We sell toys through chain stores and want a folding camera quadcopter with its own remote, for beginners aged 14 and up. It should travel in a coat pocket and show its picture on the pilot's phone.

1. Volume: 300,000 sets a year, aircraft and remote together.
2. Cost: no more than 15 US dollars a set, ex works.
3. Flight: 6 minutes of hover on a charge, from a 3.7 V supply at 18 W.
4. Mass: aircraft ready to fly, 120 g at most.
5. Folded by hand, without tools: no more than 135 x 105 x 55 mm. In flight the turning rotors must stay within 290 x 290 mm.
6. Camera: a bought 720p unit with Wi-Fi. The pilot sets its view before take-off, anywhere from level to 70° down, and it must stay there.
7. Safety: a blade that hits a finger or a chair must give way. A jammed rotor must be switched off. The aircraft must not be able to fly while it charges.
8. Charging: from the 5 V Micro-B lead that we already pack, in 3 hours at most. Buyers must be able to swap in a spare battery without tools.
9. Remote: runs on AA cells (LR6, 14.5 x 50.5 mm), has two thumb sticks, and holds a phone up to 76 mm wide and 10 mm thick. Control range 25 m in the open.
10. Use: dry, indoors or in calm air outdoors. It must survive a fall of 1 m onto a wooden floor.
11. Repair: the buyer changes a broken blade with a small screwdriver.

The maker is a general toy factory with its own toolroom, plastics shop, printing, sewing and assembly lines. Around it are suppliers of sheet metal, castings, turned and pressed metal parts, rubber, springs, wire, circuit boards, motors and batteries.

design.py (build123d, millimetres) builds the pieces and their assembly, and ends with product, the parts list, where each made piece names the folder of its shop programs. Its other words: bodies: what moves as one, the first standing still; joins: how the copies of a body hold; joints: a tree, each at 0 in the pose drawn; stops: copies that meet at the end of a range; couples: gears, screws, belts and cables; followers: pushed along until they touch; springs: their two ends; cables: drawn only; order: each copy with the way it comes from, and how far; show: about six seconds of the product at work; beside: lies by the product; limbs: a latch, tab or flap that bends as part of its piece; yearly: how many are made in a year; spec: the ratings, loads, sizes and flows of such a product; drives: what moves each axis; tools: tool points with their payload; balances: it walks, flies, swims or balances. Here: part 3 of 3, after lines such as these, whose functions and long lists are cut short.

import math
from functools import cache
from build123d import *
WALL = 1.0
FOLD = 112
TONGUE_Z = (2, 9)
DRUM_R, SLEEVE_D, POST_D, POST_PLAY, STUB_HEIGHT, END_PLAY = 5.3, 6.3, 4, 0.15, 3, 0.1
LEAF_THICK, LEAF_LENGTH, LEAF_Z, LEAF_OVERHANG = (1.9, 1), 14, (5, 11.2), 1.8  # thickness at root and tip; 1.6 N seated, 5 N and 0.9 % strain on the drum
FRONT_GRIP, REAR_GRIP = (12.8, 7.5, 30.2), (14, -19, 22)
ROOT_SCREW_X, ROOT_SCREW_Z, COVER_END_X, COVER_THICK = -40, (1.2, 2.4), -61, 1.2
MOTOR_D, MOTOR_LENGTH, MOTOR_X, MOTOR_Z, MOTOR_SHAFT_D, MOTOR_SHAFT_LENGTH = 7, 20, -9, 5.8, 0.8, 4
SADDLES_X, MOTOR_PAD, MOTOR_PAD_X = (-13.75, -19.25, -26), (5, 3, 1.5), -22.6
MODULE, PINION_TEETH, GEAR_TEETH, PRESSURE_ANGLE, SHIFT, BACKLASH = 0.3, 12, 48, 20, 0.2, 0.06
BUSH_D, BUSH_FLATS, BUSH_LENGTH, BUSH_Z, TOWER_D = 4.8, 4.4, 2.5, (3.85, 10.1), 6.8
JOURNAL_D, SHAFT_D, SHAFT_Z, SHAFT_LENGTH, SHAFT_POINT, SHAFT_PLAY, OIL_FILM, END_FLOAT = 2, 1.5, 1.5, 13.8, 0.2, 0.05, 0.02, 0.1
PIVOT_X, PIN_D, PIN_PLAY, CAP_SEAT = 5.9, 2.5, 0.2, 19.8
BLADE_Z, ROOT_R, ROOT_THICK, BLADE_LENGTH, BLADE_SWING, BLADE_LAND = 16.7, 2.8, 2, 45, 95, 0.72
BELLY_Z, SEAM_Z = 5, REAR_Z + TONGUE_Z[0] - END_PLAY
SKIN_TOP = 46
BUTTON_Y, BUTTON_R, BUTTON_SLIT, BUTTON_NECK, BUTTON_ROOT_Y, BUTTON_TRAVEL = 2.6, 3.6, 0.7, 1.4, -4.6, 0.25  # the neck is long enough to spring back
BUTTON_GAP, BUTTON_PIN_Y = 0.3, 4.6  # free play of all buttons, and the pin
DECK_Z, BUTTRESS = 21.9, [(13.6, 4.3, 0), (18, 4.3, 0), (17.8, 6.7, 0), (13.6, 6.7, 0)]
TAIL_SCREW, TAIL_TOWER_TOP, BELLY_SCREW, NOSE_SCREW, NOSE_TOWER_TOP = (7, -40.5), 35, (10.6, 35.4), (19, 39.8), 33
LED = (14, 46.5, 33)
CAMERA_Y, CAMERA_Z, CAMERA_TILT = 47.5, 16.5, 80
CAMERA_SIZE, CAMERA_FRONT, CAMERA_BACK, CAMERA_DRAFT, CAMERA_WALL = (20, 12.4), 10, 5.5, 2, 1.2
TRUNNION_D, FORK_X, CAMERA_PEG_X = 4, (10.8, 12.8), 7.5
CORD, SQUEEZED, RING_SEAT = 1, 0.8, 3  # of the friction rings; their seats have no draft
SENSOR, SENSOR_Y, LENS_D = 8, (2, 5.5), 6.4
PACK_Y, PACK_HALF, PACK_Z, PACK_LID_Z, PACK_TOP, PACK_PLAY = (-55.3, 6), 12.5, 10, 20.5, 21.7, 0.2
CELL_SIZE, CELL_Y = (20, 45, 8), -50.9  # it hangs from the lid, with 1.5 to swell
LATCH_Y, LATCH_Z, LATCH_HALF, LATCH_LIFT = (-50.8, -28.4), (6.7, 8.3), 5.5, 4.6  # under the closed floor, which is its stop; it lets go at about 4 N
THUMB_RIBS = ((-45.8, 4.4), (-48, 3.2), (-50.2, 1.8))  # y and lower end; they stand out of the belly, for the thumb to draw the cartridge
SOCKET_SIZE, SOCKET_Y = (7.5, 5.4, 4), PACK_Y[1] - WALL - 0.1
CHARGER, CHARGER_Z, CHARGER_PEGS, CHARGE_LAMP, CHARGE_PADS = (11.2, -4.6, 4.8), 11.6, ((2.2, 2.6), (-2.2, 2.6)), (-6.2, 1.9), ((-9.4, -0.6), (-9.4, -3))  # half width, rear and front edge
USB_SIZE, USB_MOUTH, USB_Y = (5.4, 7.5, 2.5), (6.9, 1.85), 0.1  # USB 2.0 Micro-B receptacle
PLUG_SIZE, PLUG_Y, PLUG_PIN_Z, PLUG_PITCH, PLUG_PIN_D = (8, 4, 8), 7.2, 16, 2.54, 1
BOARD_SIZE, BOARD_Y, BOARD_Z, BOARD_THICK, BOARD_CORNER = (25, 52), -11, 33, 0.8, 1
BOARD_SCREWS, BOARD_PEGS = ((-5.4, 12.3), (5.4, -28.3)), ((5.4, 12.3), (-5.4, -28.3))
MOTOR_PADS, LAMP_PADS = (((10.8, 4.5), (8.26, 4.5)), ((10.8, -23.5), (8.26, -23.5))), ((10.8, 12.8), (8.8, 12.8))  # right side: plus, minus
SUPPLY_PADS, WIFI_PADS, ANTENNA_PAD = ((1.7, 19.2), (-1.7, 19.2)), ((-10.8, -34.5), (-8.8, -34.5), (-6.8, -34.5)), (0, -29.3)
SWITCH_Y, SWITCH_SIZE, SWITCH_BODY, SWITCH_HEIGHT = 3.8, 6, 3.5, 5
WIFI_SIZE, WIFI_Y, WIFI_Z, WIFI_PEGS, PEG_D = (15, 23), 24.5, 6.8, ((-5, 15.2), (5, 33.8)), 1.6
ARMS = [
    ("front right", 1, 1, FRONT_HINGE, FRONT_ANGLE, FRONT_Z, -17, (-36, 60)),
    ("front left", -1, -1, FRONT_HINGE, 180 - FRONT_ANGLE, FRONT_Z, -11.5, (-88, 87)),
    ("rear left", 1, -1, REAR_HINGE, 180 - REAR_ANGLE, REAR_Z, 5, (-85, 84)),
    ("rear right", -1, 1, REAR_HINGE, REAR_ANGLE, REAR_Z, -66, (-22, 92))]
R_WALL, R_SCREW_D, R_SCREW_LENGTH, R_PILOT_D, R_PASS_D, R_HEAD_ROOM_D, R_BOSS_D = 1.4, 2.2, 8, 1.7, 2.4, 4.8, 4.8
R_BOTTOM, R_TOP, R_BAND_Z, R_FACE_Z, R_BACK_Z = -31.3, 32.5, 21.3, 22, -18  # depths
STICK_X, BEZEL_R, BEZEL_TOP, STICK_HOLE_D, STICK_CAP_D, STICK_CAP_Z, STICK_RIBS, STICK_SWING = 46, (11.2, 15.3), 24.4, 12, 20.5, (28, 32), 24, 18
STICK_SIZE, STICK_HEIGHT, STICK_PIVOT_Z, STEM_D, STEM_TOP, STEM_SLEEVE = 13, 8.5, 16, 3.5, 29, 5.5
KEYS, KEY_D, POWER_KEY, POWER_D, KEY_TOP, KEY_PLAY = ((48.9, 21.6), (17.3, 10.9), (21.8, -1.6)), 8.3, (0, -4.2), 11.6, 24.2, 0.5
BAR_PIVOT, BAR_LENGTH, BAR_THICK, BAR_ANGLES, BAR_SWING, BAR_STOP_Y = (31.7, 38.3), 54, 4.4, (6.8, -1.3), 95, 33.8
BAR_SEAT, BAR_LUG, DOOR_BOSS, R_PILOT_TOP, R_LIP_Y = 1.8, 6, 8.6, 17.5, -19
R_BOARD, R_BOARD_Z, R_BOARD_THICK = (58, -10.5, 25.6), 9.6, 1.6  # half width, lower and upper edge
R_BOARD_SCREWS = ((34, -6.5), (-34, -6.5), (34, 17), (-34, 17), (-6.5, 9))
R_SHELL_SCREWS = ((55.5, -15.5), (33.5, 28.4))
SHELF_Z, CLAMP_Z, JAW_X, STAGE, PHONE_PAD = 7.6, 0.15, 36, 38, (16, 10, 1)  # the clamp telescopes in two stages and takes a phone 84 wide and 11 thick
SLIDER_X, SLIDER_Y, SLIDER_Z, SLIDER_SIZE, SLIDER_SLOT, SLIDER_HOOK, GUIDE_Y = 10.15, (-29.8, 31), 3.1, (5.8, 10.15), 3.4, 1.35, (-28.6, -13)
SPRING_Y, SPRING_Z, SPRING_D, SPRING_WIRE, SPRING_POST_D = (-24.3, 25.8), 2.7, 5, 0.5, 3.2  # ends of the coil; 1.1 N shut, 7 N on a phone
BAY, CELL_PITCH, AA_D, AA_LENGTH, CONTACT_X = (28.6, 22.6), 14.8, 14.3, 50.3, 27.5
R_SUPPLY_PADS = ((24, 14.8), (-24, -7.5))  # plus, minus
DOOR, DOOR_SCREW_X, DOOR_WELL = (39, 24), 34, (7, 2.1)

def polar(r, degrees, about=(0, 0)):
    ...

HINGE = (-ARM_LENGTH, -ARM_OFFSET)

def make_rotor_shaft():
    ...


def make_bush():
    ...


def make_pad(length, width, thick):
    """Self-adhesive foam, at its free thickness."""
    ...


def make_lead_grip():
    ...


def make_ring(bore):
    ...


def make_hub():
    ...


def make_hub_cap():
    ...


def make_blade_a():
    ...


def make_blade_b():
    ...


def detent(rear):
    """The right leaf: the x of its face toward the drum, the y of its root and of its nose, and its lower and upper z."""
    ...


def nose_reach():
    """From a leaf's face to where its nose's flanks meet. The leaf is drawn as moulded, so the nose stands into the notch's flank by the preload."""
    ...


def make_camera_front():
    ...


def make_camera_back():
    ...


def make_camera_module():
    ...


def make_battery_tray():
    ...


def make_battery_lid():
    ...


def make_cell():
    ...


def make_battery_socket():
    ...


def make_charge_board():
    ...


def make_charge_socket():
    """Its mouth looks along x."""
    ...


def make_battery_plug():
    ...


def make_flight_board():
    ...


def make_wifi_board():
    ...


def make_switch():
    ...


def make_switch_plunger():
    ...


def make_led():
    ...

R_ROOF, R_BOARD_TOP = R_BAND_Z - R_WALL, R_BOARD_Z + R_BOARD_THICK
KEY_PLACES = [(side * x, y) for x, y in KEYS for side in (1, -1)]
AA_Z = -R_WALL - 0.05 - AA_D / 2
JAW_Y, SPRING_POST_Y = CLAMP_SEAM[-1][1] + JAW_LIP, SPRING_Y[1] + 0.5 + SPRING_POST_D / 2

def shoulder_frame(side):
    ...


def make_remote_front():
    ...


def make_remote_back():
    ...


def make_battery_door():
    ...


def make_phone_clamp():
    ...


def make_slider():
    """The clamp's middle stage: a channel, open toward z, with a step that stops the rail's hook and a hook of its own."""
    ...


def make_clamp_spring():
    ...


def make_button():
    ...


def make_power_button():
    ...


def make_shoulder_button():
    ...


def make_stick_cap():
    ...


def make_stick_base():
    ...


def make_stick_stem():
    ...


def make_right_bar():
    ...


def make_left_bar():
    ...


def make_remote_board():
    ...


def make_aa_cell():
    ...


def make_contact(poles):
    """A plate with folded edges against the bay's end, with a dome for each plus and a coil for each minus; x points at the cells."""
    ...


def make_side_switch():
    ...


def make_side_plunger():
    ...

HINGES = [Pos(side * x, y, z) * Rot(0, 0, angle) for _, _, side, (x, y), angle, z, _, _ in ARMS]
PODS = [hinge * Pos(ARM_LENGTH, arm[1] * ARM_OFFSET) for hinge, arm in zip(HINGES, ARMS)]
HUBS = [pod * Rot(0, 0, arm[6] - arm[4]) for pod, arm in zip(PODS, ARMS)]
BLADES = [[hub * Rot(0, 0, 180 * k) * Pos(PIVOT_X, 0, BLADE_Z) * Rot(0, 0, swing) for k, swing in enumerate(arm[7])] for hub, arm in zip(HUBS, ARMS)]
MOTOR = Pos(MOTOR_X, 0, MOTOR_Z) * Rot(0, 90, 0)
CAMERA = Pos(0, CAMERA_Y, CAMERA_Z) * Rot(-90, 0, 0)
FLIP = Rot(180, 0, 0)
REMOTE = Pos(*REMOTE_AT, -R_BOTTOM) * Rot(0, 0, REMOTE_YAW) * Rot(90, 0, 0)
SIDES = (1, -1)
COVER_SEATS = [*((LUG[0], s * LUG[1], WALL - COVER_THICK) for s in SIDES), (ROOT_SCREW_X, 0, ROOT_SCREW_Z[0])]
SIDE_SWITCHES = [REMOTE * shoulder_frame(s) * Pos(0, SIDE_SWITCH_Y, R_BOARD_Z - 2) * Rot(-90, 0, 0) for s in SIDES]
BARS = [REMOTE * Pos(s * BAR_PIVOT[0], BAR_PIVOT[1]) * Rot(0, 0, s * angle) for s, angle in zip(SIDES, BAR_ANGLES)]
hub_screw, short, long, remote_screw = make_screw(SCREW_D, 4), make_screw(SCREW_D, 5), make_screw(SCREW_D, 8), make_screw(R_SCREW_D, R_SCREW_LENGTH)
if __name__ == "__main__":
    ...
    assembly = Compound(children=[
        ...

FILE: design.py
        *[pod * Pos(0, 0, SHAFT_Z) * make_rotor_shaft() for pod in PODS],  # Rotor shaft
        *[pod * Pos(0, 0, z) * make_bush() for pod in PODS for z in BUSH_Z],  # Bush
        *[hub * make_hub() for hub in HUBS],  # Hub
        *[hub * make_hub_cap() for hub in HUBS],  # Hub cap
        *[place * make_blade_a() for two in BLADES[0::2] for place in two],  # Blade A
        *[place * make_blade_b() for two in BLADES[1::2] for place in two],  # Blade B
        *[hub * Pos(0, 0, CAP_SEAT) * hub_screw for hub in HUBS],  # Hub screw
        *[pod * Pos(*seat) * FLIP * short for pod in PODS for seat in COVER_SEATS],  # Cover screw
        *[pod * Pos(MOTOR_PAD_X, 0, COVER_THICK) * make_pad(*MOTOR_PAD) for pod in PODS],  # Motor pad
        *[Pos(s * FRONT_GRIP[0], *FRONT_GRIP[1:]) * Rot(-90, 0, 0) * make_lead_grip() for s in SIDES],  # Lead grip
        *[Pos(s * REAR_GRIP[0], *REAR_GRIP[1:]) * make_lead_grip() for s in SIDES],  # Lead grip
        *[hinge * Pos(0, 0, TONGUE_Z[0] - END_PLAY - WALL) * FLIP * long for hinge in HINGES],  # Hinge screw
        *[Pos(s * BELLY_SCREW[0], BELLY_SCREW[1], SEAM_Z - WALL) * FLIP * short for s in SIDES],  # Body screw
        *[Pos(s * TAIL_SCREW[0], TAIL_SCREW[1], TAIL_TOWER_TOP - WALL) * FLIP * short for s in SIDES],  # Body screw
        *[Pos(x, y, BOARD_Z + BOARD_THICK) * short for x, y in BOARD_SCREWS],  # Body screw
        *[Pos(s * NOSE_SCREW[0], NOSE_SCREW[1], NOSE_TOWER_TOP - WALL) * FLIP * short for s in SIDES],  # Body screw
        CAMERA * make_camera_front(),  # Camera front-1
        CAMERA * make_camera_back(),  # Camera back-1
        CAMERA * make_camera_module(),  # Camera module-1
        *[CAMERA * Pos(s * (FORK_X[0] - SQUEEZED / 2), 0) * Rot(0, 90, 0) * make_ring(TRUNNION_D) for s in SIDES],  # Camera ring
        Pos(0, 0, WIFI_Z) * make_wifi_board(),  # Wifi board-1
        Pos(0, 0, BOARD_Z) * make_flight_board(),  # Flight board-1
        Pos(0, SWITCH_Y, BOARD_Z + BOARD_THICK) * make_switch(),  # Switch-1
        Pos(0, SWITCH_Y, BOARD_Z + BOARD_THICK) * make_switch_plunger(),  # Switch plunger-1
        *[Pos(s * LED[0], *LED[1:]) * Rot(-90, 0, 0) * make_led() for s in SIDES],  # Nose lamp
        Pos(0, PLUG_Y, DECK_Z) * make_battery_plug(),  # Battery plug-1
        Pos() * make_battery_tray(),  # Battery tray-1
        Pos() * make_battery_lid(),  # Battery lid-1
        Pos(0, CELL_Y, PACK_LID_Z) * make_cell(),  # Cell-1
        Pos(0, SOCKET_Y, PLUG_PIN_Z) * make_battery_socket(),  # Battery socket-1
        Pos(0, 0, CHARGER_Z) * make_charge_board(),  # Charge board-1
        Pos(CHARGER[0] + 0.15, USB_Y, CHARGER_Z + BOARD_THICK) * make_charge_socket(),  # Charge socket-1
        REMOTE * make_remote_front(),  # Remote front-1
        REMOTE * make_remote_back(),  # Remote back-1
        REMOTE * make_battery_door(),  # Battery door-1
        REMOTE * make_phone_clamp(),  # Phone clamp-1
        *[REMOTE * Pos(s * SLIDER_X, 0, SLIDER_Z) * Rot(0, 90 * s, 0) * make_slider() for s in SIDES],  # Slider
        *[REMOTE * Pos(s * (JAW_X + 11), JAW_Y - 0.14, SHELF_Z + 6.4) * Rot(90, 0, 0) * make_pad(*PHONE_PAD) for s in SIDES],  # Phone pad
        REMOTE * Pos(0, SPRING_Y[0], SPRING_Z) * Rot(-90, 0, 0) * make_clamp_spring(),  # Clamp spring-1
        REMOTE * Pos(0, 0, R_BOARD_Z) * make_remote_board(),  # Remote board-1
        *[REMOTE * Pos(x, y) * make_button() for x, y in KEY_PLACES],  # Button
        REMOTE * Pos(*POWER_KEY) * make_power_button(),  # Power button-1
        *[REMOTE * Pos(x, y, R_BOARD_TOP) * make_switch() for x, y in (*KEY_PLACES, POWER_KEY)],  # Switch
        *[REMOTE * Pos(x, y, R_BOARD_TOP) * make_switch_plunger() for x, y in (*KEY_PLACES, POWER_KEY)],  # Switch plunger
        *[REMOTE * shoulder_frame(s) * make_shoulder_button() for s in SIDES],  # Shoulder button
        *[place * make_side_switch() for place in SIDE_SWITCHES],  # Side switch
        *[place * make_side_plunger() for place in SIDE_SWITCHES],  # Side plunger
        *[REMOTE * Pos(s * STICK_X, 0, R_BOARD_TOP) * Rot(0, 0, 45 - 45 * s + 90) * make_stick_base() for s in SIDES],  # Stick base
        *[REMOTE * Pos(s * STICK_X, 0, STICK_PIVOT_Z) * make_stick_stem() for s in SIDES],  # Stick stem
        *[REMOTE * Pos(s * STICK_X, 0) * make_stick_cap() for s in SIDES],  # Stick cap
        BARS[0] * make_right_bar(),  # Right bar-1
        BARS[1] * make_left_bar(),  # Left bar-1
        *[bar * Pos(0, 0, BAR_SEAT + SQUEEZED / 2) * make_ring(2) for bar in BARS],  # Bar ring
        *[bar * Pos(0, 0, BAR_SEAT + SQUEEZED) * remote_screw for bar in BARS],  # Bar screw
        *[REMOTE * Pos(x, y, R_BOARD_Z) * FLIP * remote_screw for x, y in R_BOARD_SCREWS],  # Remote screw
        *[REMOTE * Pos(s * x, y, -R_WALL - 0.2) * FLIP * remote_screw for x, y in R_SHELL_SCREWS for s in SIDES],  # Remote screw

        *[REMOTE * Pos(s * DOOR_SCREW_X, 0, R_BACK_Z + DOOR_WELL[1]) * FLIP * remote_screw for s in SIDES],  # Remote screw
        *[REMOTE * Pos(-way * (AA_LENGTH / 2 - 1.2), k * CELL_PITCH, AA_Z) * Rot(0, 90 * way, 0) * make_aa_cell() for k, way in ((1, 1), (0, -1), (-1, 1))],  # AA cell
        REMOTE * Pos(-BAY[0], CELL_PITCH / 2) * make_contact("+-"),  # Left bridge-1
        REMOTE * Rot(0, 0, 180) * Pos(-BAY[0], CELL_PITCH / 2) * make_contact("-+"),  # Right bridge-1
        REMOTE * Rot(0, 0, 180) * Pos(-BAY[0], -CELL_PITCH) * make_contact("+"),  # Plus contact-1
        REMOTE * Pos(-BAY[0], -CELL_PITCH) * make_contact("-"),  # Minus contact-1
    ])


# ---------------------------------------------------------------- product

def at(place, x=0, y=0, z=0):
    return [round(v, 4) for v in (place * Pos(x, y, z)).position]


def way(place, x=0, y=0, z=0):
    return [round(v, 6) for v in (place * Pos(x, y, z)).position - place.position]


def copies(name, *numbers):
    return [f"{name}-{n}" for n in numbers]


def put(names, direction=None, travel=30):
    step = {"put": [names] if isinstance(names, str) else names}
    return {**step, "from": list(direction), "travel": travel} if direction else step


def made(name, material="ABS", finish="#26272a plastic"):
    return {name: {"folder": name.lower().replace(" ", "_"), "material": material, "finish": finish}}


def bought(name, what, finish, grams, material=None):
    return {name: {"bought": what, "finish": finish, "grams": grams, **({"material": material} if material else {})}}


MOTOR_NAME = "coreless DC motor 720 with knurled shaft, 3.7 V 2 A, 52000 rpm"  # two are timed clockwise and two anticlockwise, under one name
STICK_NAME = "two-axis joystick 2 x 10k with knurled stem, sprung to centre"
UP, DOWN = (0, 0, 1), (0, 0, -1)
pieces = {}
for name in ("Chassis", "Canopy", "Belly", "Arm A", "Arm B", "Front cover", "Rear cover", "Hub", "Hub cap", "Camera front", "Camera back", "Battery tray", "Battery lid",
             "Remote front", "Remote back", "Battery door", "Phone clamp", "Slider", "Button", "Power button", "Shoulder button", "Stick cap", "Right bar", "Left bar"):
    pieces |= made(name)
for entry in (
        made("Light lens", "PC", "#16305c plastic"), made("Blade A", "PP", "#3a3b3e plastic"), made("Blade B", "PP", "#3a3b3e plastic"),
        made("Pinion", "acetal (POM)", "white plastic"), made("Crown gear", "acetal (POM)", "white plastic"),
        made("Rotor shaft", "stainless steel 420", "stainless steel"), made("Bush", "sintered bronze", "bronze"), made("Clamp spring", "spring steel", "steel"),
        made("Flight board", "FR4", "green plastic"), made("Remote board", "FR4", "green plastic"), made("Charge board", "FR4", "green plastic"),
        bought("Charge socket", "USB Micro-B socket, 5 V", "nickel", 0.25),
        bought("Motor can", MOTOR_NAME, "nickel", 3.4, "steel"), bought("Motor rotor", MOTOR_NAME, "steel", 0.06, "steel"),
        bought("Camera module", "camera module, 720p sensor with lens and flat flex", "black plastic", 0.6),
        bought("Wifi board", "Wi-Fi video transmitter module 3.7 V 1 W", "#1c3f8f plastic", 1.8),
        bought("Cell", "lithium polymer cell 802045, 3.7 V 600 mAh 25 C, with protection board and thermistor", "aluminium", 14),
        bought("Battery socket", "2-pin battery socket for 1 mm pins, 9 A", "white plastic", 0.2, "PA6"), bought("Battery plug", "2-pin battery plug with 1 mm pins, 9 A", "white plastic", 0.4),
        bought("Motor pad", "self-adhesive foam pad 5 x 3 x 1.5", "black rubber", 0.01, "foam"), bought("Phone pad", "self-adhesive foam pad 16 x 10 x 1", "black rubber", 0.02, "foam"),
        bought("Lead grip", "neoprene cable sleeve 3 x 1.5 x 3", "black rubber", 0.02, "rubber"),
        bought("Switch", "tactile switch 6 x 6 x 5, sprung, 1.6 N", "black plastic", 0.2), bought("Switch plunger", "tactile switch 6 x 6 x 5, sprung, 1.6 N", "black plastic", 0.05),
        bought("Side switch", "right-angle tactile switch 6 x 4, sprung, 1.6 N", "black plastic", 0.2), bought("Side plunger", "right-angle tactile switch 6 x 4, sprung, 1.6 N", "black plastic", 0.03),
        bought("Stick base", STICK_NAME, "#1f6b5a plastic", 3.5), bought("Stick stem", STICK_NAME, "black plastic", 0.5),
        bought("Left bridge", "AA battery spring contact, double, plus and minus", "nickel", 1, "spring steel"), bought("Right bridge", "AA battery spring contact, double, minus and plus", "nickel", 1, "spring steel"),
        bought("Plus contact", "AA battery contact, plus, with solder tag", "nickel", 0.4, "spring steel"), bought("Minus contact", "AA battery spring contact, minus, with solder tag", "nickel", 0.6, "spring steel"),
        {"AA cell": {"bought": "CELL AA", "grams": 23}, "Nose lamp": {"bought": "LED 3"}, "Camera ring": {"bought": "ORING 4x1"}, "Bar ring": {"bought": "ORING 2x1"},
         "Hub screw": {"bought": "TAPPING 1.4x4"}, "Cover screw": {"bought": "TAPPING 1.4x5"}, "Body screw": {"bought": "TAPPING 1.4x5"}, "Hinge screw": {"bought": "TAPPING 1.4x8"},
         "Remote screw": {"bought": "TAPPING 2.2x8"}, "Bar screw": {"bought": "TAPPING 2.2x8", "finish": "blackened steel"}}):
    pieces |= entry

bodies, joints, stops, couples, drives, limbs, followers, cables, order = {"frame": ["Chassis-1"]}, [], [], [], [], [], [], [], []
joins = [["Light lens-1", "Canopy-1", "press"],  # two posts of the chassis trap it as well
         ["Camera back-1", "Camera front-1", "press"],  # the fork's eyes close round both halves
         ["Wifi board-1", "Belly-1", "glue"], ["Cell-1", "Battery lid-1", "glue"],  # double-sided tape, which isn't drawn
         ["Battery lid-1", "Battery tray-1", "weld"],  # ultrasonic; the ridge that melts isn't drawn
         ["Switch-1", "Flight board-1", "solder"], ["Charge socket-1", "Charge board-1", "solder"], ["Nose lamp-1", "Chassis-1", "glue"], ["Nose lamp-2", "Chassis-1", "glue"],
         *([grip, "Chassis-1", "glue"] for grip in copies("Lead grip", 1, 2)),  # slid onto the leads first, then squeezed into forks and dabbed with the lamps
         *([grip, "Chassis-1", "press"] for grip in copies("Lead grip", 3, 4))]


def lead(d, colour, points, first, last):
    """A lead through (body, point) places, leaving and arriving in the given directions."""
    spots = [Vector(*p) for _, p in points]
    ways = [first, *((b - a).normalized() + (c - b).normalized() for a, b, c in zip(spots, spots[1:], spots[2:])), last]
    return {"d": d, "finish": f"{colour} plastic", "through": [[body, list(p), [round(v, 4) for v in Vector(w).normalized()]] for (body, p), w in zip(points, ways)]}


def on_frame(*points, side=1):
    return [("frame", (side * x, y, z)) for x, y, z in points]


def blades_at(n, swing):
    """Joint values that set arm n's blades at this angle from their flying position."""
    return {f"{ARMS[n][0]} blade {k + 1}": (swing, -swing)[k] - drawn for k, drawn in enumerate(ARMS[n][7])}


def stowed(n, turns=0):
    """Joint values that lay arm n's blades back along it."""
    name, hand, _, _, angle, _, hub, _ = ARMS[n]
    return {f"{name} rotor": (angle + 90 - 9 * hand - hub + 180) % 360 - 180 + 360 * turns * hand, **blades_at(n, 90)}


def folded(*arms):
    return {f"{ARMS[n][0]} fold": -ARMS[n][1] * FOLD for n in arms}


for n, (name, hand, side, hinge, angle, arm_z, _, swings) in enumerate(ARMS):
    rear, pod, letter, number = n > 1, PODS[n], "AB"[n % 2], n // 2 + 1
    arm, cover, shell = f"Arm {letter}-{number}", f"{'Rear' if rear else 'Front'} cover-{n % 2 + 1}", "Chassis-1" if rear else "Canopy-1"
    can, rotor, pad, pinion, gear, shaft, hub, cap, screw = (f"{piece}-{n + 1}" for piece in ("Motor can", "Motor rotor", "Motor pad", "Pinion", "Crown gear", "Rotor shaft", "Hub", "Hub cap", "Hub screw"))
    bushes, cover_screws, blades = copies("Bush", 2 * n + 1, 2 * n + 2), copies("Cover screw", *range(3 * n + 1, 3 * n + 4)), copies(f"Blade {letter}", 2 * number - 1, 2 * number)
    bodies |= {f"{name} arm": [arm, cover, can, pad, *bushes, *cover_screws], f"{name} motor": [rotor, pinion], f"{name} rotor": [shaft, gear, hub, cap, screw]}
    joins += [[bushes[0], arm, "press"], [bushes[1], arm, "press"], [pinion, rotor, "press"], [gear, shaft, "press"], [hub, shaft, "press"], [pad, cover, "glue"]]
    # the detent is no lock: its ramps let go at about 0.6 N on the rotor, and the blades are stowed first only so that they clear the body
    first = stowed(n) if rear else {**stowed(n), **stowed(3 - n), **folded(3 - n)}
    joints += [{"name": f"{name} fold", "type": "hinge", "on": "frame", "moves": f"{name} arm", "at": at(HINGES[n], z=5), "axis": UP, "range": sorted((0, -hand * FOLD)), "after": first, "holds_by": [f"{name} detent", arm]},
               {"name": f"{name} rotor", "type": "hinge", "on": f"{name} arm", "moves": f"{name} rotor", "at": at(pod, z=8), "axis": UP},
               {"name": f"{name} motor", "type": "hinge", "on": f"{name} arm", "moves": f"{name} motor", "at": at(pod * MOTOR), "axis": way(pod, x=1)}]
    stops += [{"joint": f"{name} fold", "at": end, "between": [arm, shell]} for end in (0, -hand * FOLD)]
    if not rear:
        stops.append({"joint": f"{name} fold", "at": -hand * FOLD, "between": [arm, "Chassis-1"]})
    couples.append({"follows": f"{name} motor", "drive": f"{name} rotor", "ratio": -GEAR_TEETH / PINION_TEETH, "between": [pinion, gear]})
    drives.append({"joint": f"{name} rotor", "by": [can, rotor], "rated": 0.0026, "peak": 0.0045, "speed": 52000, "brake": False})
    for k, (blade, drawn) in enumerate(zip(blades, swings)):
        joint, other = f"{name} blade {k + 1}", f"{name} blade {2 - k}"
        bodies[joint] = [blade]
        joints.append({"name": joint, "type": "hinge", "on": f"{name} rotor", "moves": joint, "at": at(BLADES[n][k], z=1), "axis": UP,
                       "range": [-BLADE_SWING - drawn, BLADE_SWING - drawn], "after": {other: -swings[1 - k]}, "holds_by": "load"})
        stops += [{"joint": joint, "at": end - drawn, "between": [blade, hub]} for end in (-BLADE_SWING, BLADE_SWING)]
    face, root_y, nose_y, z0, z1 = detent(rear)
    x0, x1 = sorted((side * (face - LEAF_THICK[0] - 0.05), side * (face + nose_reach() - 0.05)))
    limbs.append({"name": f"{name} detent", "of": "Chassis-1", "at": [side * (face - LEAF_THICK[0] / 2), root_y, (z0 + z1) / 2], "axis": [0, 0, -side], "range": [0, 4.3],
                  "box": [[x0, nose_y - LEAF_OVERHANG - 0.1, z0 - 0.1], [x1, root_y, z1 + 0.1]]})
    followers.append({"joint": f"{name} detent", "between": [f"{name} detent", arm], "toward": -1})
    order.append({"group": name, "steps": [
        put(arm), put(bushes[0], DOWN), put(bushes[1], UP),
        {"group": f"{name} motor", "steps": [put([can, rotor]), put(pinion, way(pod, x=1))]}, put(f"@{name} motor", DOWN),
        {"group": f"{name} shaft", "steps": [put(shaft), put(gear, DOWN)]}, put(f"@{name} shaft", DOWN),
        put(hub, UP),  # pressed down onto a forked feeler as thick as the end float, while the open pod lets the shaft's lower end stand on an anvil
        {"group": f"{name} cover", "steps": [put(cover), put(pad, UP)]}, put(f"@{name} cover", DOWN), put(cover_screws, DOWN),
        put(blades, UP), put(cap, UP), put(screw, UP)]})
    # The leads pass the hinge sleeve on the side that the arm folds to, so open is their longest way: folding frees 7 mm, which the arm's channel takes up.
    # Behind the grip they rise beside the flight board, and are soldered into it from above.
    # The crown stage turns the sense round: a motor that runs clockwise, seen on its shaft (red plus, blue minus), drives an anticlockwise rotor; the other kind has white plus, black minus.
    for k, colour in enumerate(("red", "blue") if hand > 0 else ("white", "black")):
        z, (pad_x, pad_y) = 3.3 + 0.7 * k, MOTOR_PADS[rear][k]
        in_arm = [(MOTOR_X - MOTOR_LENGTH, 1.5 - 3 * k, MOTOR_Z), (ROOT_SCREW_X + 3.5, -2.5, z + 1.2), (ROOT_SCREW_X - 2.5, -2.5, z + 1.2), (-48.5, 2, z + 1.2), (-55, 1.5, z + 0.8), (-61.5, -2.2, z + 0.4),
                  *((*polar(3.7, a, HINGE), z) for a in (335, 300))]
        (gx, gy, gz), aside, over = REAR_GRIP if rear else FRONT_GRIP, 0.3 - 0.6 * k, BOARD_Z + 4.4 + 0.8 * k
        in_body = ([(20.5, -37.2, arm_z + z), (17.4, -36.2, arm_z + z), (15.4, -32, 9 + k), (15, -26, 7.5 + k), (15, gy + aside, 12), *((gx, gy + aside, gz + h) for h in (-1, 2, 4)),
                    (gx - 0.5, gy + aside - 0.5, BOARD_Z + 1.5), ((gx + pad_x) / 2, (gy + pad_y) / 2 + aside, over)] if rear else
                   [(16.2, 13.8, arm_z + z - 0.4), *((gx, gy + run, gz - aside) for run in (3.3, 1.5, -0.3)), (12.2, 3, gz - 1 - aside), (13.2, -1.4 + aside, gz),
                    (14.2, -2 + aside, BOARD_Z + 1.5), ((13.5 + pad_x) / 2, 1 + aside, over)])
        points = [*((f"{name} arm", at(pod, px, hand * py, pz)) for px, py, pz in in_arm), *on_frame(*in_body, (pad_x, pad_y, BOARD_Z + BOARD_THICK), side=side)]
        cables.append(lead(0.6, colour, points, way(pod, x=-1), DOWN))

# camera, battery and power button
bodies |= {"camera": ["Camera front-1", "Camera back-1", "Camera module-1", *copies("Camera ring", 1, 2)], "battery": ["Battery tray-1", "Battery lid-1", "Cell-1", "Battery socket-1", "Charge board-1", "Charge socket-1"], "power switch": ["Switch plunger-1"]}
joints += [{"name": "camera tilt", "type": "hinge", "on": "frame", "moves": "camera", "at": at(CAMERA), "axis": [-1, 0, 0], "range": [0, CAMERA_TILT], "holds_by": ["Camera ring-1", "Chassis-1"]},
           {"name": "battery", "type": "slide", "on": "frame", "moves": "battery", "at": [0, -25, 16], "axis": [0, -1, 0], "range": [0, 62], "comes_out": True, "after": {"battery latch": LATCH_LIFT}, "holds_by": ["battery latch", "Belly-1"]},
           {"name": "power switch", "type": "slide", "on": "frame", "moves": "power switch", "at": [0, SWITCH_Y, BOARD_Z + 3], "axis": DOWN, "range": [0, BUTTON_TRAVEL]}]
stops += [{"joint": "camera tilt", "at": 0, "between": ["Camera front-1", "Chassis-1"]}, {"joint": "camera tilt", "at": CAMERA_TILT, "between": ["Camera front-1", "Belly-1"]},
          {"joint": "battery", "at": 0, "between": ["Battery tray-1", "Chassis-1"]}]
limbs += [{"name": "battery latch", "of": "Battery tray-1", "box": [[-LATCH_HALF - 0.3, LATCH_Y[0] - 0.3, THUMB_RIBS[-1][1] - 0.2], [LATCH_HALF + 0.3, LATCH_Y[1] - 0.05, LATCH_Z[1] + 0.3]],
           "at": [0, LATCH_Y[1] - 0.05, sum(LATCH_Z) / 2], "axis": [-1, 0, 0], "range": [0, LATCH_LIFT]},
          {"name": "power button", "of": "Canopy-1",
           "box": [[-BUTTON_R - 0.1, BUTTON_ROOT_Y, 38], [BUTTON_R + 0.1, BUTTON_Y + BUTTON_R + 0.1, SKIN_TOP]],
           "at": [0, BUTTON_ROOT_Y, 44], "axis": [-1, 0, 0], "range": [0, math.degrees((BUTTON_GAP + BUTTON_TRAVEL) / (BUTTON_PIN_Y + 1 - BUTTON_ROOT_Y))]}]
followers.append({"joint": "power switch", "between": ["Switch plunger-1", "power button"], "toward": -1})
order += [
    {"group": "camera", "steps": [put("Camera front-1"), put("Camera module-1", (0, -1, 0)), put("Camera back-1", (0, -1, 0)),
                                  *(put(f"Camera ring-{k + 1}", (side, 0, 0)) for k, side in enumerate(SIDES))]},
    {"group": "belly", "steps": [put("Belly-1"), put("Wifi board-1", UP)]},
    {"group": "canopy", "steps": [put("Canopy-1"), put("Light lens-1", DOWN)]},
    {"group": "flight board", "steps": [put("Flight board-1"), put(["Switch-1", "Switch plunger-1"], UP)]},
    {"group": "charger", "steps": [put("Charge board-1"), put("Charge socket-1", UP)]},
    {"group": "battery", "steps": [put("Battery tray-1"), put("@charger", UP), put(["Battery socket-1", "Cell-1"], UP), put("Battery lid-1", UP)]},
    put("Chassis-1"), put("Battery plug-1", DOWN), put("@camera", DOWN),
    *({"put": [f"@{ARMS[n][0]}"], "path": [[0, 0, -8], [ARMS[n][2] * 40, -25, 0]]} for n in (2, 3)),
    put("@belly", DOWN), put([*copies("Hinge screw", 3, 4), *copies("Body screw", 1, 2)], DOWN),
    put("@front right", UP, 60), put("@front left", UP, 60), put(copies("Lead grip", 1, 2, 3, 4), UP), put(copies("Nose lamp", 1, 2), UP), put("@flight board", UP), put(copies("Body screw", 5, 6), UP),
    put("@canopy", UP), put([*copies("Hinge screw", 1, 2), *copies("Body screw", 3, 4, 7, 8)], DOWN, 45), put("@battery", (0, -1, 0), 70)]

# remote
OUT, BACK = way(REMOTE, z=1), way(REMOTE, z=-1)
keys, switches, plungers = [*copies("Button", *range(1, 7)), "Power button-1"], copies("Switch", *range(2, 9)), copies("Switch plunger", *range(2, 9))
for k, (x, y) in enumerate((*KEY_PLACES, POWER_KEY)):
    bodies[f"key {k + 1}"] = [keys[k], plungers[k]]
    joints.append({"name": f"key {k + 1}", "type": "slide", "on": "frame", "moves": f"key {k + 1}", "at": at(REMOTE, x, y, R_BAND_Z), "axis": BACK, "range": [0, BUTTON_TRAVEL], "holds_by": "hand"})
    joins.append([switches[k], "Remote board-1", "solder"])
for k, (side, name) in enumerate(zip(SIDES, ("right", "left"))):
    bar, shoulder = f"{name.title()} bar-1", REMOTE * shoulder_frame(side)
    bodies |= {f"{name} stick": [f"Stick stem-{k + 1}", f"Stick cap-{k + 1}"], f"{name} shoulder": [f"Shoulder button-{k + 1}", f"Side plunger-{k + 1}"], f"{name} bar": [bar]}
    joins += [[f"Stick cap-{k + 1}", f"Stick stem-{k + 1}", "press"], [f"Stick base-{k + 1}", "Remote board-1", "solder"], [f"Side switch-{k + 1}", "Remote board-1", "solder"],
              [f"Phone pad-{k + 1}", "Remote front-1", "glue"],
              [f"Bar screw-{k + 1}", "Remote back-1", "glue"]]  # driven until its ring is squeezed by a fifth, and locked with a drop of thread lock for plastics
    joints += [{"name": f"{name} stick", "type": "ball", "on": "frame", "moves": f"{name} stick", "at": at(REMOTE, side * STICK_X, 0, STICK_PIVOT_Z), "axis": OUT,
                "range": [-STICK_SWING, STICK_SWING], "holds_by": "hand"},
               {"name": f"{name} shoulder", "type": "slide", "on": "frame", "moves": f"{name} shoulder", "at": at(shoulder, z=3), "axis": way(shoulder, y=-1), "range": [0, BUTTON_TRAVEL], "holds_by": "hand"},
               {"name": f"{name} bar", "type": "hinge", "on": "frame", "moves": f"{name} bar", "at": at(BARS[k], z=1), "axis": way(REMOTE, z=-side), "range": [0, BAR_SWING + BAR_ANGLES[k]],
                "holds_by": [f"Bar ring-{k + 1}", bar], **({"after": {"left bar": 90}} if side > 0 else {})}]
bodies |= {"right slider": ["Slider-1"], "phone clamp": ["Phone clamp-1"], "left slider": ["Slider-2"]}
for name, on, x, y in (("right slider", "frame", SLIDER_X, -1), ("phone clamp", "right slider", 0, -1), ("left slider", "phone clamp", -SLIDER_X, 1)):
    joints.append({"name": name, "type": "slide", "on": on, "moves": name, "at": at(REMOTE, x, -22, SLIDER_Z), "axis": way(REMOTE, y=y), "range": [0, STAGE], "lifted": True,
                   **({"after": {"phone clamp": STAGE}} if y > 0 else {})})
stops += [{"joint": "right slider", "at": 0, "between": ["Slider-1", "Remote front-1"]}, {"joint": "right slider", "at": STAGE, "between": ["Slider-1", "Remote front-1"]},
          {"joint": "phone clamp", "at": 0, "between": ["Phone clamp-1", "Remote front-1"]}, {"joint": "phone clamp", "at": STAGE, "between": ["Phone clamp-1", "Slider-1"]},
          {"joint": "left slider", "at": 0, "between": ["Slider-2", "Remote front-1"]}, {"joint": "left slider", "at": STAGE, "between": ["Slider-2", "Phone clamp-1"]}]
contacts = ["Left bridge-1", "Right bridge-1", "Plus contact-1", "Minus contact-1"]
joins += [[contact, "Remote back-1", "press"] for contact in contacts]  # their barbs are drawn as tight edges
order += [
    {"group": "remote board", "steps": [put("Remote board-1"), *(put([switch, plunger], OUT) for switch, plunger in zip(switches, plungers)),
                                        *(put([f"Stick base-{k}", f"Stick stem-{k}"], OUT) for k in (1, 2)), *(put([f"Side switch-{k}", f"Side plunger-{k}"], BACK) for k in (1, 2))]},
    {"group": "clamp", "steps": [put("Phone clamp-1"), *({"put": [f"Slider-{k + 1}"], "path": [way(REMOTE, y=6), way(REMOTE, x=-9 * side), way(REMOTE, z=-20)]} for k, side in enumerate(SIDES))]},
    {"group": "remote back", "steps": [put("Remote back-1"), put(contacts, BACK)]},
    {"group": "remote", "steps": [
        put("Remote front-1"), put(copies("Phone pad", 1, 2), way(REMOTE, y=-1)), put(keys, BACK), put("@remote board", BACK), put(copies("Remote screw", *range(1, 6)), BACK), put(copies("Shoulder button", 1, 2), BACK),
        {"put": ["@clamp"], "path": [way(REMOTE, y=-25), way(REMOTE, z=-30)]}, put("Clamp spring-1", BACK),  # hooked to the clamp and to the front shell's post, in the open
        put("@remote back", BACK), put(copies("Remote screw", *range(6, 10)), BACK),
        put(copies("AA cell", 1, 2, 3), BACK), put("Battery door-1", BACK), put(copies("Remote screw", 10, 11), BACK),
        put(copies("Stick cap", 1, 2), OUT), put("Right bar-1", OUT), put("Left bar-1", OUT), put(copies("Bar ring", 1, 2), OUT), put(copies("Bar screw", 1, 2), OUT)]},
    put("@remote", UP, 80)]

# Electrics of the aircraft
# Charging: 5 V, 0.3 A from a USB lead into the cartridge's socket, through the charger U1 on its board and two leads to the cell; 2.5 hours, with a lamp.
#   The cell's protection board reads the thermistor itself.
# VBAT: the cell, 3.7 V, 5 A in hover and 8.4 A at full throttle, through its protection board, the socket and plug, and two 22 AWG leads to J1; it returns through the shunt R14.
#   Four motors, 1.4 A each in hover and 2 A at full throttle: low-side MOSFETs Q1 to Q4 (5 A, 20 A in pulses) with flyback diodes; two leads each from J2 to J5, through a grip and round the arm's hinge post.
#   A blocked motor (0.6 ohm) would take 6 A. The controller ramps each start, and stops the motors within 50 ms once the shunt shows 2 A more than the throttles ask.
#   Two nose lamps, 12 mA each: Q5; two leads each from J6 and J7.
#   Wi-Fi board, 0.3 A: high-side switch Q6 and Q7; three-core lead from J8 with the serial link; it feeds the camera through the flat flex.
# +3V0: regulator U5, 40 mA, for controller, inertial sensor, barometer and radio. The button SW1 wakes the controller and stops the motors; gate resistors keep them off in reset.
# Electrics of the remote: three AA cells, 4.5 V, 30 mA, two leads and a guard diode to its board; sticks, switches, lamp and buzzer stand on that board.
#   The power key turns on the switch Q2, which the controller holds through Q3; off, the board takes under 1 microampere.
PAD_TOP = BOARD_Z + BOARD_THICK
for (x, y), colour in zip(SUPPLY_PADS, ("red", "black")):
    cables.append(lead(1.3, colour, on_frame((x * 0.8, PLUG_Y + 2, DECK_Z), (x, PLUG_Y + 6, 26.5), (x, y + 4, 28), (x, y + 8, PAD_TOP), (x, y + 4, PAD_TOP + 4.5), (x, y, PAD_TOP)), UP, DOWN))
for side, colour, (pad_x, pad_y) in zip(SIDES, ("red", "black"), CHARGE_PADS):
    tab_y = CELL_Y + CELL_SIZE[1]
    cables.append(lead(1.1, colour, [("battery", p) for p in ((side * 2, tab_y, PLUG_PIN_Z + 0.8), (side * PLUG_PITCH / 2, SOCKET_Y - SOCKET_SIZE[1], PLUG_PIN_Z))], (0, 1, 0), (0, 1, 0)))
    cables.append(lead(0.6, colour, [("battery", p) for p in ((side - 7, tab_y, 18), (side - 7.5, pad_y - 0.8, 17.8), (pad_x, pad_y, CHARGER_Z + BOARD_THICK))], (0, 1, 0), DOWN))
    for k, (x, y) in enumerate(LAMP_PADS):
        leg, z = LED[0] + 1.25 - 2.5 * k, 35.5 + 0.8 * k
        cables.append(lead(0.5, ("red", "green")[k], on_frame((leg, LED[1] - 4, LED[2]), (10, 40.5, z - 1), (6.3, 37.5, z), (7.5, 27, z), (x - 1.2, y + 3, 37), (x, y, PAD_TOP), side=side), (0, -1, 0), DOWN))
cables += [
    lead(1.2, "yellow", on_frame((*WIFI_PADS[1], PAD_TOP), (-9.8, -37, 37.5), (-11.4, -41, 34.5), (-11.6, -39, 28), (-10, -32, 25.2), (-9, -24, 24.2), (-8.6, 10, 24.2), (-6.5, 19, 23.8), (-5.5, 22, 19), (-5.5, 22, WIFI_Z + 2.2)), UP, DOWN),
    lead(0.3, "orange", [("camera", at(CAMERA, z=SENSOR_Y[0])), ("camera", at(CAMERA, z=-CAMERA_BACK - 0.5)), *on_frame((0, 35, 16.5), (0, 27, 15), (0, 28, 10.5), (0, WIFI_Y + 7.5, WIFI_Z + 1.4))], (0, -1, 0), (0, 1, 0)),
    lead(0.6, "white", on_frame((*ANTENNA_PAD, PAD_TOP), (0, -33, 38), (0, -44, 37.5), (0, -49, 33), (0, -50, 26)), UP, DOWN)]  # the aerial, whose far end is free
# The remote's leads are 95 long: they are soldered while its shells lie side by side, and then looped into the grips.
for side, (x, y), colour in zip(SIDES, R_SUPPLY_PADS, ("red", "black")):
    loop = [(CONTACT_X + 0.4, CELL_PITCH, -R_WALL - 0.5), (CONTACT_X + 0.4, CELL_PITCH, 0.5), (31, CELL_PITCH, 2.5), (40, 13, -3), (52, 10, -11), (56, -2, -11), (48, -9, -8), (40, -4, -3), (34, 3, 2), (side * x + 2, side * y - 2, 5)]
    points = [*(at(REMOTE, side * px, side * py, pz) for px, py, pz in loop), at(REMOTE, x, y, R_BOARD_Z)]
    cables.append(lead(0.6, colour, [("frame", p) for p in points], OUT, OUT))

flying = {joint: value for n in range(4) for joint, value in blades_at(n, 0).items()}
spun_up = lambda turns: {f"{arm[0]} rotor": 360 * turns * arm[1] for arm in ARMS}
product = {
    "name": "Folding camera quadcopter with remote", "yearly": 300000, "pieces": pieces, "bodies": bodies, "joins": joins, "joints": joints, "stops": stops, "couples": couples,
    "limbs": limbs, "followers": followers, "drives": drives, "cables": cables, "order": order, "balances": True,
    "beside": ["Remote front-1"],
    "springs": [{"copy": "Clamp spring-1", "from": ["phone clamp", at(REMOTE, 0, SPRING_Y[0], SPRING_Z)], "to": ["frame", at(REMOTE, 0, SPRING_Y[1], SPRING_Z)]}],
    "tools": [{"on": "Camera module-1", "at": at(CAMERA, z=CAMERA_FRONT), "payload_kg": 0}],
    "spec": {"grams": 260, "volts": 3.7, "watts": 18, "run_hours": 0.1},  # the mass is an estimate: aircraft 95 g, remote with its cells 165 g
    "show": [{"light": True, "seconds": 0.2}, {"move": {**flying, **spun_up(1), "left bar": 90}, "seconds": 1},
             {"move": {**spun_up(7), "camera tilt": 60, "right bar": 95, "left stick.tilt": 12}, "seconds": 2, "steady": True},
             {"move": {**{joint: value for n in range(4) for joint, value in stowed(n, 8).items()}, "camera tilt": 0, "left stick.tilt": 0}, "seconds": 1},
             {"move": folded(2, 3), "seconds": 1}, {"move": folded(0, 1), "seconds": 1}]}
